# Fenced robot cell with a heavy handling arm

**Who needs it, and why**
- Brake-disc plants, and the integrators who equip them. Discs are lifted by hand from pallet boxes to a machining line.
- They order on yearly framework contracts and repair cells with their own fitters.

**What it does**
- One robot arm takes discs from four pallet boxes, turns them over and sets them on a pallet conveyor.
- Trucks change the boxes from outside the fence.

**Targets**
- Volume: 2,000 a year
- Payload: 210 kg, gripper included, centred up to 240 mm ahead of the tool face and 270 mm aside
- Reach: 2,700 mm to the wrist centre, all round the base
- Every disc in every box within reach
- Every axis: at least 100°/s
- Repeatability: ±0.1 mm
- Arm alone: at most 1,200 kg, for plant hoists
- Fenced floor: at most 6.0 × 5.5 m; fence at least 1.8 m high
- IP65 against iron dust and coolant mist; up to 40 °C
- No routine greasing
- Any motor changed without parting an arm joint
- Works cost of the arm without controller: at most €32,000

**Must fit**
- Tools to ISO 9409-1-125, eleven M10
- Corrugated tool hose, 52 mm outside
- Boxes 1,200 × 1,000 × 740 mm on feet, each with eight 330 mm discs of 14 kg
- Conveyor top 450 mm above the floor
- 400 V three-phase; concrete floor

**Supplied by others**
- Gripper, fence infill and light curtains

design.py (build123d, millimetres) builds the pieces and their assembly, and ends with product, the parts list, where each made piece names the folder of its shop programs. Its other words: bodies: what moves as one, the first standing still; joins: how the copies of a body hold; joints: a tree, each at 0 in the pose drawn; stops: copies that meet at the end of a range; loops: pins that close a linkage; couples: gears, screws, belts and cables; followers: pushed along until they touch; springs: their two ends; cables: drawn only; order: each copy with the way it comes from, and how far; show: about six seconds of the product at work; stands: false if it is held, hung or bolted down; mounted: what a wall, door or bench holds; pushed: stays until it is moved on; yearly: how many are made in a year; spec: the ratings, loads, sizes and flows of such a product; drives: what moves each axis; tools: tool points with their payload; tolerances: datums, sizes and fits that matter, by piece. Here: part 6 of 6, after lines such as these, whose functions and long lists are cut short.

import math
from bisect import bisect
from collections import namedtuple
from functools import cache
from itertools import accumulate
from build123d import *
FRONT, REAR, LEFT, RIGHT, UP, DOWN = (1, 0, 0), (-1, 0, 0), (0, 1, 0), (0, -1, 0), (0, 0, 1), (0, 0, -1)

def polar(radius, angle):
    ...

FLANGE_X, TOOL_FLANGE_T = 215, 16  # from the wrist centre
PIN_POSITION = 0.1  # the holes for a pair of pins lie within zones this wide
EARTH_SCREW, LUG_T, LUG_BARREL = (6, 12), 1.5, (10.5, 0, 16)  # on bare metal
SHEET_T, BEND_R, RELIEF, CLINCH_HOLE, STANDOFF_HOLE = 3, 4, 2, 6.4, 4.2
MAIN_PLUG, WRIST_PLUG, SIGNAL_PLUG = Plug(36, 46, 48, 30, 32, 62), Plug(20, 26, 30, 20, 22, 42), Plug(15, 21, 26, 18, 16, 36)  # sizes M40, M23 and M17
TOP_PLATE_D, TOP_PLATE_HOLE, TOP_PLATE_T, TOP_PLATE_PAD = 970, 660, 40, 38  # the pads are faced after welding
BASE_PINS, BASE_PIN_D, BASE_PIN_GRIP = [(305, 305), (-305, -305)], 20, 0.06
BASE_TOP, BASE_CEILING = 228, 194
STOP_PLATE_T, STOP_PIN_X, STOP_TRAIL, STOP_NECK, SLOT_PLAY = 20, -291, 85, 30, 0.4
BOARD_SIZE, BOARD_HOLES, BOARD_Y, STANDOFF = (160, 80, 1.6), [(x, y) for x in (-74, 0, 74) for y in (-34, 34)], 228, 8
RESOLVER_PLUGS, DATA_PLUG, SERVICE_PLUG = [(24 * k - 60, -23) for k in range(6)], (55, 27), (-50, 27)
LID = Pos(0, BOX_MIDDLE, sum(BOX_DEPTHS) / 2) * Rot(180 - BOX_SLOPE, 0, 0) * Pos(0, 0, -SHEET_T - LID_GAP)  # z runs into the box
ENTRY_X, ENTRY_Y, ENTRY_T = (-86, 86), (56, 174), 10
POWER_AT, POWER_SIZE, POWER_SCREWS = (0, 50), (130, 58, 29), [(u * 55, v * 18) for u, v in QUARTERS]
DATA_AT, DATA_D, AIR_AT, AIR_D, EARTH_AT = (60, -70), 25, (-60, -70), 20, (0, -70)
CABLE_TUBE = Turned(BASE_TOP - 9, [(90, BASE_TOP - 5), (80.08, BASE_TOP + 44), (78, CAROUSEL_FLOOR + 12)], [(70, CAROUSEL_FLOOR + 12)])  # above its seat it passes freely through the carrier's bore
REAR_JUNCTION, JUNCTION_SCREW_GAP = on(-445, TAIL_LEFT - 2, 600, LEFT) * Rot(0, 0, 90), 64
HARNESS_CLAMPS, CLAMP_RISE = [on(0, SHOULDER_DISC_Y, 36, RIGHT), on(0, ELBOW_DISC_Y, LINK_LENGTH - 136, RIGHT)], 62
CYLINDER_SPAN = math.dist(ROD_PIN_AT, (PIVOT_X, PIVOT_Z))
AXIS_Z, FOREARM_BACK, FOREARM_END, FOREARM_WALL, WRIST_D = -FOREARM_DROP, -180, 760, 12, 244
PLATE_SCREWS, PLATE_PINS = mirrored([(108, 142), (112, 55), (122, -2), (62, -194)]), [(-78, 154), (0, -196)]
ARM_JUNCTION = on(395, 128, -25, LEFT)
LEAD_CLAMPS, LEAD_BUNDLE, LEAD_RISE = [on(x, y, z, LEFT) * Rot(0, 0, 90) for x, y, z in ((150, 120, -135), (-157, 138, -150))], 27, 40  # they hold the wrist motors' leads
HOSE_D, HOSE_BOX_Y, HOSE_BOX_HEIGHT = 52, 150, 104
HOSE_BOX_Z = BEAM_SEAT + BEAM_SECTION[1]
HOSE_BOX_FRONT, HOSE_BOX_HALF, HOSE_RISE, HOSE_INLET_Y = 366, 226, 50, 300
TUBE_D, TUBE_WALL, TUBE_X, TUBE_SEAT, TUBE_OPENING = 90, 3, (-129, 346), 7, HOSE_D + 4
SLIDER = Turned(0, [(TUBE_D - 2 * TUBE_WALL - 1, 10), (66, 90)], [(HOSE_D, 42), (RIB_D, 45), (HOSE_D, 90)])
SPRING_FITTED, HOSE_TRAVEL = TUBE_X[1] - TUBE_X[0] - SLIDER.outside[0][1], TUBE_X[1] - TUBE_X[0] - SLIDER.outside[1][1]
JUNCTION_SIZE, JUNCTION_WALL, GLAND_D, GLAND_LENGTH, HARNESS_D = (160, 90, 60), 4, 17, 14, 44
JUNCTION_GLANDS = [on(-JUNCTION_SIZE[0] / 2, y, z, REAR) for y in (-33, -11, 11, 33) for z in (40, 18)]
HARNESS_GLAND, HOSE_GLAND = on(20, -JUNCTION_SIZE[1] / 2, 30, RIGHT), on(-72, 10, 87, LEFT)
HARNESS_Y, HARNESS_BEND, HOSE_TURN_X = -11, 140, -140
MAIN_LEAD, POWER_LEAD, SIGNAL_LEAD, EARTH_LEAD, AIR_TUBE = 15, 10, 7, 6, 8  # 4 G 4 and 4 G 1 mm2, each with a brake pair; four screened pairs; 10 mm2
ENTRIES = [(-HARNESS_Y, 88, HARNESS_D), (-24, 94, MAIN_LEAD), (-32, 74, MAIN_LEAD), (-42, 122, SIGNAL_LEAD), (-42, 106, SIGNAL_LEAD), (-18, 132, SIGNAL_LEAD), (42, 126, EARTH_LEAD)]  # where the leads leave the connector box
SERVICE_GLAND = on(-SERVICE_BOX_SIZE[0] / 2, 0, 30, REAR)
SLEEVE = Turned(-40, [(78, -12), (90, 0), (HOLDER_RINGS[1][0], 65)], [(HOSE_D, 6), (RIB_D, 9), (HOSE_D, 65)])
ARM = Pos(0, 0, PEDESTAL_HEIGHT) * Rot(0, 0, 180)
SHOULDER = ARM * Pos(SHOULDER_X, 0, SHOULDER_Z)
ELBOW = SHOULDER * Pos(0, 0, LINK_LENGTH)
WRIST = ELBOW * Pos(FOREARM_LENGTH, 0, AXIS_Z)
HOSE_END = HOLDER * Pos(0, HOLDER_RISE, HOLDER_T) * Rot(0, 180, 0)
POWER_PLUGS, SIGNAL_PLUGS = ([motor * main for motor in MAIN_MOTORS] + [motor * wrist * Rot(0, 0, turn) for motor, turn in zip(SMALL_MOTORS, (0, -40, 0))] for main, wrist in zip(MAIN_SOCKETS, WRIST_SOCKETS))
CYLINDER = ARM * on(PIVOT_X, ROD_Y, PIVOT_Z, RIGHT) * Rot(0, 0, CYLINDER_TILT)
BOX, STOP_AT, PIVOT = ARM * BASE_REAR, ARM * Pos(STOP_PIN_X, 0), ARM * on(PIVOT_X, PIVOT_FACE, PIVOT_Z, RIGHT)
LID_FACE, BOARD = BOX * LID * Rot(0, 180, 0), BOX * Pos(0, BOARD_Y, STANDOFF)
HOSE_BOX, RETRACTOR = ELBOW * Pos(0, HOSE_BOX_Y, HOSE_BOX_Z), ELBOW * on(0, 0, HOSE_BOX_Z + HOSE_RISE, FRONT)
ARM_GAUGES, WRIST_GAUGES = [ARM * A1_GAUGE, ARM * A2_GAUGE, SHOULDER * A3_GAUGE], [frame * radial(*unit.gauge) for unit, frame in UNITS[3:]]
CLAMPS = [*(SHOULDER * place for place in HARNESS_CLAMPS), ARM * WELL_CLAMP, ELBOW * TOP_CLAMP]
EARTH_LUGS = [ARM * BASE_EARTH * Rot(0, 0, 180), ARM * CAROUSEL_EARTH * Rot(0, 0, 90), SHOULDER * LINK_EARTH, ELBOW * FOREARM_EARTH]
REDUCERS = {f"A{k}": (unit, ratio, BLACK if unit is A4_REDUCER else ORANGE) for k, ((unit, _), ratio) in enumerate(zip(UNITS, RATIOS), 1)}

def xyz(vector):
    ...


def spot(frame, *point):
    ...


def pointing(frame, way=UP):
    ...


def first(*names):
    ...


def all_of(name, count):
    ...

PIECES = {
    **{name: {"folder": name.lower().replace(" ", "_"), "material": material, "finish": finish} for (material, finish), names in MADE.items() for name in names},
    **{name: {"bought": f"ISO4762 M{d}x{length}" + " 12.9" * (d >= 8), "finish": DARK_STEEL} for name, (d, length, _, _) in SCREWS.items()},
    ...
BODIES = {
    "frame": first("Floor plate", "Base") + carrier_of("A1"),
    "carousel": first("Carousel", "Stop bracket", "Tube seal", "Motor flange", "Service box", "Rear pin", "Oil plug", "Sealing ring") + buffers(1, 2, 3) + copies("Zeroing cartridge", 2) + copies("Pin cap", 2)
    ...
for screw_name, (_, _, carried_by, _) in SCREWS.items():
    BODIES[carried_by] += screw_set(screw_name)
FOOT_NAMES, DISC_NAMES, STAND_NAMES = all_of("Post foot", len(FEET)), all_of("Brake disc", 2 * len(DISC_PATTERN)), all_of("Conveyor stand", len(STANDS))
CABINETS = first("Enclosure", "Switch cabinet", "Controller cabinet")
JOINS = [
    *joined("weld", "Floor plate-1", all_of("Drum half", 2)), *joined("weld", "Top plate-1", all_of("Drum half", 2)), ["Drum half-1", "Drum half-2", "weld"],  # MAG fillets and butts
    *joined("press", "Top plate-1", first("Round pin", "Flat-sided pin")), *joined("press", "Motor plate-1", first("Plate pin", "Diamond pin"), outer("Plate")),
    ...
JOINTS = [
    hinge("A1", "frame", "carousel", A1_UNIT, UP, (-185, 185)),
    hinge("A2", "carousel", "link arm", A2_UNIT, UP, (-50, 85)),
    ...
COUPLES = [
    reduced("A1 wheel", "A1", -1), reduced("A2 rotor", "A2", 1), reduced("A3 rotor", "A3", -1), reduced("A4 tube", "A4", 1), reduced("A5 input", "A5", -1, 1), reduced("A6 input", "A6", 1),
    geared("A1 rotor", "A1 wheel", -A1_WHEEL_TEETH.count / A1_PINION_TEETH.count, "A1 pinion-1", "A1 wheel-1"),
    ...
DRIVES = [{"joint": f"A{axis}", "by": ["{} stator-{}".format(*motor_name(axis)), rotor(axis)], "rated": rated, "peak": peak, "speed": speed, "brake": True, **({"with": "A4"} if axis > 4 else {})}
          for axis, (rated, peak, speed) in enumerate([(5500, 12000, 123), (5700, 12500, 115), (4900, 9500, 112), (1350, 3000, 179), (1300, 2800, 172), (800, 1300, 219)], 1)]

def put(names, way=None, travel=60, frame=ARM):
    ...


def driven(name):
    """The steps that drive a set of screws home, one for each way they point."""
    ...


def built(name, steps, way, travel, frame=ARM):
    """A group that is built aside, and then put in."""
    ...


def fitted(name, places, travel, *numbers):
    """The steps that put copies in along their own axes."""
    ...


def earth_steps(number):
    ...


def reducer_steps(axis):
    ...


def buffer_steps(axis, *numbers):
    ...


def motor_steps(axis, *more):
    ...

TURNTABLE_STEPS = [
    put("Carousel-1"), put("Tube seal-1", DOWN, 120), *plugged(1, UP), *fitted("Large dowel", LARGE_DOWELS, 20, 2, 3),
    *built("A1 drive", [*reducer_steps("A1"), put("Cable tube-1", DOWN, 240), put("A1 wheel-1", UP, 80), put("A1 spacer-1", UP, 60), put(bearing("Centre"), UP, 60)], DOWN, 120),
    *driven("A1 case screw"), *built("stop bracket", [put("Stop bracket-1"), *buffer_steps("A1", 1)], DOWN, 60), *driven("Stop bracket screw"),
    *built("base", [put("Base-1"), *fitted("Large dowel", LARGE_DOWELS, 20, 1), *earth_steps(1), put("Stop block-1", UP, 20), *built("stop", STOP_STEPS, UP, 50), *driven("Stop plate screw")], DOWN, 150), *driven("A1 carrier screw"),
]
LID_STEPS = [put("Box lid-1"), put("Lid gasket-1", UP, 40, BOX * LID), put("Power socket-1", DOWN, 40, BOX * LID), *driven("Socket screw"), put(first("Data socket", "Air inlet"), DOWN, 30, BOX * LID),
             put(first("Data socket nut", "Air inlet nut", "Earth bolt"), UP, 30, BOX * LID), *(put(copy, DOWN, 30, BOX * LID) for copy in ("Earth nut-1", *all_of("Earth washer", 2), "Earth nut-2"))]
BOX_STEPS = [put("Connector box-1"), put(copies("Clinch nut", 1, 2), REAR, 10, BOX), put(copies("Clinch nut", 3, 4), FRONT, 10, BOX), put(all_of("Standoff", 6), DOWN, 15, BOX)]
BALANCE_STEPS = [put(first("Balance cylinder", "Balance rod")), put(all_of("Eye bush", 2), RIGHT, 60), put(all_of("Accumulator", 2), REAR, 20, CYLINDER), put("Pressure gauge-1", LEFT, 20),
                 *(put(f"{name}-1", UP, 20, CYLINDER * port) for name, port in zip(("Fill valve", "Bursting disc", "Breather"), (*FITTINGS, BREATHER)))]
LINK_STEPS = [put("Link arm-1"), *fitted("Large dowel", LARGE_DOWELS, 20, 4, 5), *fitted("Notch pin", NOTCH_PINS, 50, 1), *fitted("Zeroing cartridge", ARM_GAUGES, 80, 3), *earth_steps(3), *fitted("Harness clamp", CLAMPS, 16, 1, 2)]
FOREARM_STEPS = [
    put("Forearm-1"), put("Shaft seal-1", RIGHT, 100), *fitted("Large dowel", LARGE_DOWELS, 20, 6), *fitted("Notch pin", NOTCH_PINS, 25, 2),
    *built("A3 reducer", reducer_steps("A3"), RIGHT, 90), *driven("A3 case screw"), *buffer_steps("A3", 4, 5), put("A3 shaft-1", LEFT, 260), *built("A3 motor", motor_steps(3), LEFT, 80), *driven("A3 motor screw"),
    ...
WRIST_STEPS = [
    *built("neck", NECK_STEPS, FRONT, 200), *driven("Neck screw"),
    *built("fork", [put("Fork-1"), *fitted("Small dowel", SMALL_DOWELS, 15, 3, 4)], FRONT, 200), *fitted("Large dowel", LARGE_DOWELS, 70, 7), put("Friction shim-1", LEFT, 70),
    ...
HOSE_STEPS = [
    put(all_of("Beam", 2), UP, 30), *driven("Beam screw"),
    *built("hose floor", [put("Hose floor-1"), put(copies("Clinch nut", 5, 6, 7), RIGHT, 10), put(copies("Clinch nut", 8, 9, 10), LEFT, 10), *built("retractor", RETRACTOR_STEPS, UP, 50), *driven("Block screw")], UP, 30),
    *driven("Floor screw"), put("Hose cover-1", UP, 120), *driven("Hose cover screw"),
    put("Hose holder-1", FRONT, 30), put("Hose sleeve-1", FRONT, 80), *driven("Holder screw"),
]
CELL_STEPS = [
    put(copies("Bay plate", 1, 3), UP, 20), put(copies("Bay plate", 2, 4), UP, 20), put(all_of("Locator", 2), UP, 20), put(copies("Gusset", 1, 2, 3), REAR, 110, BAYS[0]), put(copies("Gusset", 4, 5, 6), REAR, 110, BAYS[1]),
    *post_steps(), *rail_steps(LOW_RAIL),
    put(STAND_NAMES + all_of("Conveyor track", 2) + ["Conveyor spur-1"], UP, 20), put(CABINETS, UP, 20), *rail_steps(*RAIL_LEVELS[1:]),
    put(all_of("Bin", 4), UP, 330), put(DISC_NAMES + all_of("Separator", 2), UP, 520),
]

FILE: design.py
ORDER = [
    put("Floor plate-1"), put("Drum half-1", UP, 20), put("Drum half-2", UP, 260), put("Top plate-1", UP, 20), put(first("Round pin", "Flat-sided pin"), UP, 40),
    *built("turntable", TURNTABLE_STEPS, UP, 60), put(all_of("Base washer", 8), UP, 20), put(all_of("Base bolt", 8), UP, 75),
    *built("connector box", BOX_STEPS, UP, 30, BOX), put("Entry plate-1", UP, 220, BOX), *driven("Box screw"), put("Resolver board-1", UP, 20, BOX), *driven("Board screw"), *built("lid", LID_STEPS, DOWN, 50, BOX * LID), *driven("Lid screw"),
    *built("A1 motor", motor_steps(1, "A1 pinion-1", "A1 pinion screw-1"), UP, 480), *driven("A1 motor screw"), put("Service box-1", LEFT, 20), *driven("Service box screw"),
    *fitted("Harness clamp", CLAMPS, 16, 3), *earth_steps(2),
    *built("A2 reducer", reducer_steps("A2"), RIGHT, 120), *driven("A2 case screw"), *buffer_steps("A2", 2, 3), *fitted("Zeroing cartridge", ARM_GAUGES, 80, 2), put("Rear pin-1", RIGHT, 80),
    *built("link arm", LINK_STEPS, RIGHT, 80), *driven("A2 carrier screw"),
    put("Motor flange-1", LEFT, 240), *driven("Motor flange screw"), *built("A2 motor", motor_steps(2), LEFT, 280), *driven("A2 motor screw"),
    {"group": "counterbalance", "steps": BALANCE_STEPS}, {**put("@counterbalance", RIGHT, 200), "turn": {"at": spot(CYLINDER), "axis": pointing(CYLINDER), "angle": -13}},
    put("Pin cap-2", RIGHT, 20), *driven("Rear pin screw"), put("Rod pin-1", RIGHT, 160), *driven("Rod pin screw"),
    *built("forearm", FOREARM_STEPS, LEFT, 80), *driven("A3 carrier screw"), *WRIST_STEPS, *HOSE_STEPS, *CELL_STEPS,
]


def run(carrier, frame, *points):
    return [(carrier, (frame * Pos(point)).position) for point in points]


def straight(carrier, place, start, length, way=UP):
    """Two points that lead a cable squarely into a plug or gland."""
    return run(carrier, place, Vector(start) + Vector(way) * length, start)


def cable(d, *runs, finish="black rubber"):
    carriers, points = zip(*(point for part in runs for point in part))
    pulls = [(b - a) / (b - a).length ** 2 for a, b in zip(points, points[1:])]
    ways = [pulls[0], *(a + b for a, b in zip(pulls, pulls[1:])), pulls[-1]]
    return {"d": d, "finish": finish, "through": [[carrier, xyz(point), xyz(way.normalized())] for carrier, point, way in zip(carriers, points, ways)]}


def to_plug(axis, power):
    size, places = ((MAIN_PLUG if axis < 4 else WRIST_PLUG), POWER_PLUGS) if power else (SIGNAL_PLUG, SIGNAL_PLUGS)
    return straight("carousel" if axis < 3 else "forearm", places[axis - 1], (size.length, 0, size.rise), 12, FRONT)


def to_lug(carrier, k):
    return straight(carrier, EARTH_LUGS[k], LUG_BARREL, 6)


def from_gland(k):
    return straight("forearm", ELBOW * ARM_JUNCTION * JUNCTION_GLANDS[k], (0, 0, GLAND_LENGTH), 12)[::-1]


def from_board(point):
    return straight("frame", BOARD, (*point, BOARD_SIZE[2]), 14)[::-1]


def from_lid(point, depth):
    return straight("frame", BOX * LID, (*point, depth), 14)[::-1]


def up_a1(x, y):
    """A way from the base's room up through the cable tube, at x, y in its bore."""
    bend = HARNESS_BEND + x
    return run("frame", ARM, *[(u - HARNESS_BEND, y, BASE_CEILING + v) for u, v in (polar(bend, angle) for angle in (-90, -45, 0))], (x, y, 300)) + run("carousel", ARM, (x, y, CABLE_TUBE.outside[-1][1]))


def through_entry(k):
    return run("frame", BOX, *[(*ENTRIES[k][:2], z) for z in (SHEET_T + ENTRY_T + 6, -6)])


def down_from_board(point, x, y):
    """From a plug on the board, down toward a place on the entry plate."""
    return from_board(point) + run("frame", BOX, ((x + point[0]) / 2, (y + BOARD_Y + point[1]) / 2, 60))


def into_harness(x):
    """The end of a lead that runs on inside the harness hose."""
    return run("frame", BOX, *[(ENTRIES[0][0] + x, ENTRIES[0][1] + 12, z) for z in (32, SHEET_T + ENTRY_T)])


def through_clamp(carrier, k, way=1):
    return run(carrier, CLAMPS[k], (0, -14 * way, CLAMP_RISE), (0, 14 * way, CLAMP_RISE))


def under_elbow(radius, angle):
    """Through both lead clamps, at this place in the bundle."""
    y, z = polar(radius, angle)
    return [point for clamp in LEAD_CLAMPS for point in run("forearm", ELBOW * clamp, *[(-z, along, LEAD_RISE + y) for along in (-14, 14)])]


# Supply, all from the controller's cabinet, which is not part of the arm and holds the drives, the brake outputs and the stop circuit that cuts them:
#   six servo outputs, 3 x 400 V and earth, 20 A (A1 to A3) and 8 A (A4 to A6), 40 and 20 A at the peak: power socket -> each motor's power plug, whose earth pin is on its housing
#   brakes, 24 V, 1.2 A and 0.8 A: two more cores in the same leads
#   24 V, 0.5 A and RS-422: data socket -> J1 of the resolver board, which excites the resolvers, and reads them and the windings' Pt1000: J2 to J7 -> each motor's resolver plug
#   zeroing gauge: J8 -> service box;  air, 10 bar: inlet -> harness -> junction box -> tool hose
#   earth: M8 bolt on the lid -> a screw of its own on the base, and through the harness to one each on carousel, link arm and forearm
#   The leads of A3 to A6, the earth conductor and the air line share the harness hose as far as the junction box.
EARTH = "yellow plastic"
CABLES = [
    cable(HARNESS_D, from_lid((-HARNESS_Y, POWER_AT[1]), 20), through_entry(0), run("frame", ARM, (-260, HARNESS_Y, 68)), up_a1(0, HARNESS_Y),
          run("carousel", ARM, (5, -17, 560)), through_clamp("carousel", 2, -1), run("carousel", ARM, (-12, -54, 800), (-85, -140, 858), (-128, -290, 845), (-80, -430, 785), (40, -495, 690)),
          run("link arm", SHOULDER, (-150, -480, -100), (-55, -405, -125), (-6, -325, -64)), through_clamp("link arm", 0), run("link arm", SHOULDER, (0, -298, 200), (0, -292, 600), (0, -292, 880)), through_clamp("link arm", 1),
          run("link arm", ELBOW, (22, -318, -58), (105, -374, -4)),
          run("forearm", ELBOW, (250, -398, 20), (385, -385, 75), (440, -280, 150), (370, -165, 178), (338, -70, 162)), through_clamp("forearm", 3), run("forearm", ELBOW, (400, 112, 122)),
          straight("forearm", ELBOW * ARM_JUNCTION * HARNESS_GLAND, (0, 0, GLAND_LENGTH), 6)),
    cable(HOSE_D, straight("forearm", ELBOW * ARM_JUNCTION * HOSE_GLAND, (0, 0, GLAND_LENGTH), 24)[::-1], run("forearm", ELBOW, (420, 215, -175), (525, 235, -75), (540, 265, 90), (470, 295, 222)),
          run("forearm", ELBOW * Pos(0, 0, HOSE_BOX_Z + HOSE_RISE), (HOSE_BOX_FRONT + 10, HOSE_INLET_Y, 0), (300, HOSE_INLET_Y, 0), *[(HOSE_TURN_X + x, HOSE_BOX_Y + y, 0) for x, y in (polar(HOSE_BOX_Y, angle) for angle in (90, 135, 180, 225, 270))]),
          run("slider", RETRACTOR, *[(0, 0, TUBE_X[0] + z) for z in (0, SLIDER.outside[1][1])]), run("forearm", RETRACTOR, (0, 0, TUBE_X[1]), (0, 0, HOSE_BOX_FRONT + 20)),
          run("flange", HOSE_END, (0, 0, SLEEVE.outside[-1][1] + 20), (0, 0, SLEEVE.outside[-1][1]), (0, 0, SLEEVE.start))),
    cable(MAIN_LEAD, from_lid((-20, POWER_AT[1]), 20), through_entry(1), up_a1(-20, 18), run("carousel", ARM, (-31, 4, 505)), to_plug(1, True)),
    cable(MAIN_LEAD, from_lid((-34, POWER_AT[1]), 20), through_entry(2), up_a1(20, 18), run("carousel", ARM, (45, 22, 540), (120, 22, 620), (195, 32, 650)), to_plug(2, True)),
    cable(SIGNAL_LEAD, down_from_board(RESOLVER_PLUGS[0], *ENTRIES[3][:2]), through_entry(3), up_a1(-8, 28), run("carousel", ARM, (-22, 33, 520)), to_plug(1, False)),
    cable(SIGNAL_LEAD, down_from_board(RESOLVER_PLUGS[1], *ENTRIES[4][:2]), through_entry(4), up_a1(8, 28), run("carousel", ARM, (28, 38, 545), (110, 42, 650), (205, 52, 694)), to_plug(2, False)),
    *[cable(SIGNAL_LEAD, down_from_board(point, *ENTRIES[0][:2]), into_harness(point[0] / 5)) for point in RESOLVER_PLUGS[2:]],
    cable(SIGNAL_LEAD, from_board(SERVICE_PLUG), run("frame", BOX, (-40, 205, 80)), through_entry(5), run("frame", ARM, (-270, 2, 108)), up_a1(-27, -3), run("carousel", ARM, (-30, -30, 525), (-52, -58, 615), (-120, -66, 705), (-250, -35, 735), (-400, 66, 735)),
          straight("carousel", ARM * REAR_JUNCTION * SERVICE_GLAND, (0, 0, GLAND_LENGTH), 12)),
    cable(SIGNAL_LEAD, from_lid(DATA_AT, 14), from_board(DATA_PLUG)[::-1]),
    cable(AIR_TUBE, from_lid(AIR_AT, 14), run("frame", BOX, (-30, 165, 95)), into_harness(-10), finish="blue plastic"),
    cable(EARTH_LEAD, from_lid(EARTH_AT, SHEET_T + 5.3), run("frame", BOX, (30, 160, 70)), through_entry(6), run("frame", ARM, (-250, 44, 128), (-150, 42, 140)), to_lug("frame", 0), finish=EARTH),
    cable(EARTH_LEAD, from_lid(EARTH_AT, SHEET_T + 5.3), run("frame", BOX, (14, 160, 80)), into_harness(12), finish=EARTH),
    cable(EARTH_LEAD, run("carousel", ARM, (-2, -73, 800), (14, -120, 796), (34, -158, 765)), to_lug("carousel", 1), finish=EARTH),
    cable(EARTH_LEAD, run("link arm", SHOULDER, (-14, -308, 10), (-33, -293, 3)), to_lug("link arm", 2), finish=EARTH),
    cable(EARTH_LEAD, run("forearm", ELBOW, (336, -20, 156), (330, -6, 142)), to_lug("forearm", 3), finish=EARTH),
    cable(MAIN_LEAD, from_gland(0), run("forearm", ELBOW, (215, 170, 14), (142, 186, 22)), to_plug(3, True)),
    cable(SIGNAL_LEAD, from_gland(2), run("forearm", ELBOW, (200, 174, -18), (125, 205, -22)), to_plug(3, False)),
    cable(POWER_LEAD, from_gland(6), under_elbow(6, -30), run("forearm", ELBOW, (-300, 184, -152), (-425, 168, -147)), to_plug(4, True)),
    cable(SIGNAL_LEAD, from_gland(4), under_elbow(10.3, 30), run("forearm", ELBOW, (-300, 186, -130), (-425, 166, -106)), to_plug(4, False)),
    cable(POWER_LEAD, from_gland(5), under_elbow(6, 210), run("forearm", ELBOW, (-290, 160, -128), (-400, 152, -76), (-458, 90, -62), (-458, 20, -76)), to_plug(5, True)),
    cable(SIGNAL_LEAD, from_gland(7), under_elbow(10.3, 270), run("forearm", ELBOW, (-290, 172, -140), (-400, 170, -52), (-456, 90, -30), (-456, 20, -38)), to_plug(5, False)),
    cable(POWER_LEAD, from_gland(1), under_elbow(6, 90), run("forearm", ELBOW, (-290, 168, -100), (-380, 150, -15), (-448, 100, 18)), to_plug(6, True)),
    cable(SIGNAL_LEAD, from_gland(3), under_elbow(10.3, 150), run("forearm", ELBOW, (-280, 152, -92), (-365, 140, 15), (-440, 100, 62)), to_plug(6, False)),
]
CYCLE = [  # over the bin, down to a disc, up, round while the disc is turned, down to the conveyor, and clear
    ((-21, 60, -44, 0, 74, -21), 0.9), ((-21, 72, -43, 0, 61, -21), 0.6), ((-21, 52, -42, 0, 70, 0), 0.7),
    ((75, 10, 0, 90, 45, 90), 1), ((166, 12, 20, 0, 58, 166), 1), ((166, 32, 24, 0, 34, 166), 0.6), ((166, 5, 15, 0, 70, 166), 0.6), ((60, 0, 0, 0, 0, 0), 1),
]
PIN_HOLES = {"Top plate": [(x, y, TOP_PLATE_PAD - 10) for x, y in BASE_PINS], "Base": [(x, y, 10) for x, y in BASE_PINS],
             "Forearm": [(FOREARM_BACK + 5, y, z) for y, z in PLATE_PINS], "Motor plate": [(FOREARM_BACK - 5, y, z) for y, z in PLATE_PINS]}
PAYLOAD, PAYLOAD_AHEAD, PAYLOAD_ASIDE = 210, 240, 270
KILOGRAMS = {"arm": 1068, "pedestal": 400, "hose pack": 25, "fence and bays": 550, "conveyor": 500, "cabinets": 490}

product = {
    "name": "Six-axis handling arm, 210 kg at 2700 mm, in its work cell",
    "yearly": 2000,
    "pieces": PIECES,
    "bodies": BODIES,
    "joins": JOINS,
    "joints": JOINTS,
    "couples": COUPLES,
    "drives": DRIVES,
    "tools": [{"on": "Tool flange-1", "at": spot(WRIST, FLANGE_X, 0, 0), "payload_kg": PAYLOAD}],
    "loops": [{"between": ["rod", "link arm"], "at": spot(CYLINDER, CYLINDER_SPAN, 0, 0), "axis": pointing(CYLINDER)}],
    "followers": [{"joint": "trailing stop", "between": ["Stop pin-1", "Buffer-1"], "pushed": True}],
    "stops": [{"joint": "retractor", "at": 0, "between": ["Retractor slider-1", "Retractor stop-1"]}, {"joint": "retractor", "at": HOSE_TRAVEL, "between": ["Retractor slider-1", "Retractor block-1"]},
              *({"joint": "trailing stop", "at": side * STOP_TRAIL, "between": ["Stop pin-1", "Stop plate-1"]} for side in (1, -1))],
    "springs": [{"copy": "Retractor spring-1", "from": ["slider", spot(RETRACTOR, 0, 0, TUBE_X[1] - SPRING_FITTED)], "to": ["forearm", spot(RETRACTOR, 0, 0, TUBE_X[1])]}],
    "cables": CABLES,
    "order": ORDER,
    "tolerances": {name: {"features": [{"at": list(point), "size": "H7", "position": PIN_POSITION} for point in points]} for name, points in PIN_HOLES.items()},
    "show": [{"move": dict(zip(REDUCERS, angles)), "seconds": seconds} for angles, seconds in CYCLE],
    "stands": False,
    "mounted": ["Floor plate-1", *all_of("Bay plate", 4), *FOOT_NAMES, *STAND_NAMES, *CABINETS],  # the cabinets only stand on the floor
    "spec": {"grams": 1000 * sum(KILOGRAMS.values()), "volts": 400, "ip": 65, "mates": [["Tool flange-1", "PCD 125"]],
             "loads": [{"on": "Tool flange-1", "newtons": round(9.81 * PAYLOAD), "way": list(DOWN), "at": spot(WRIST, FLANGE_X + PAYLOAD_AHEAD, PAYLOAD_ASIDE, 0)}]},
}
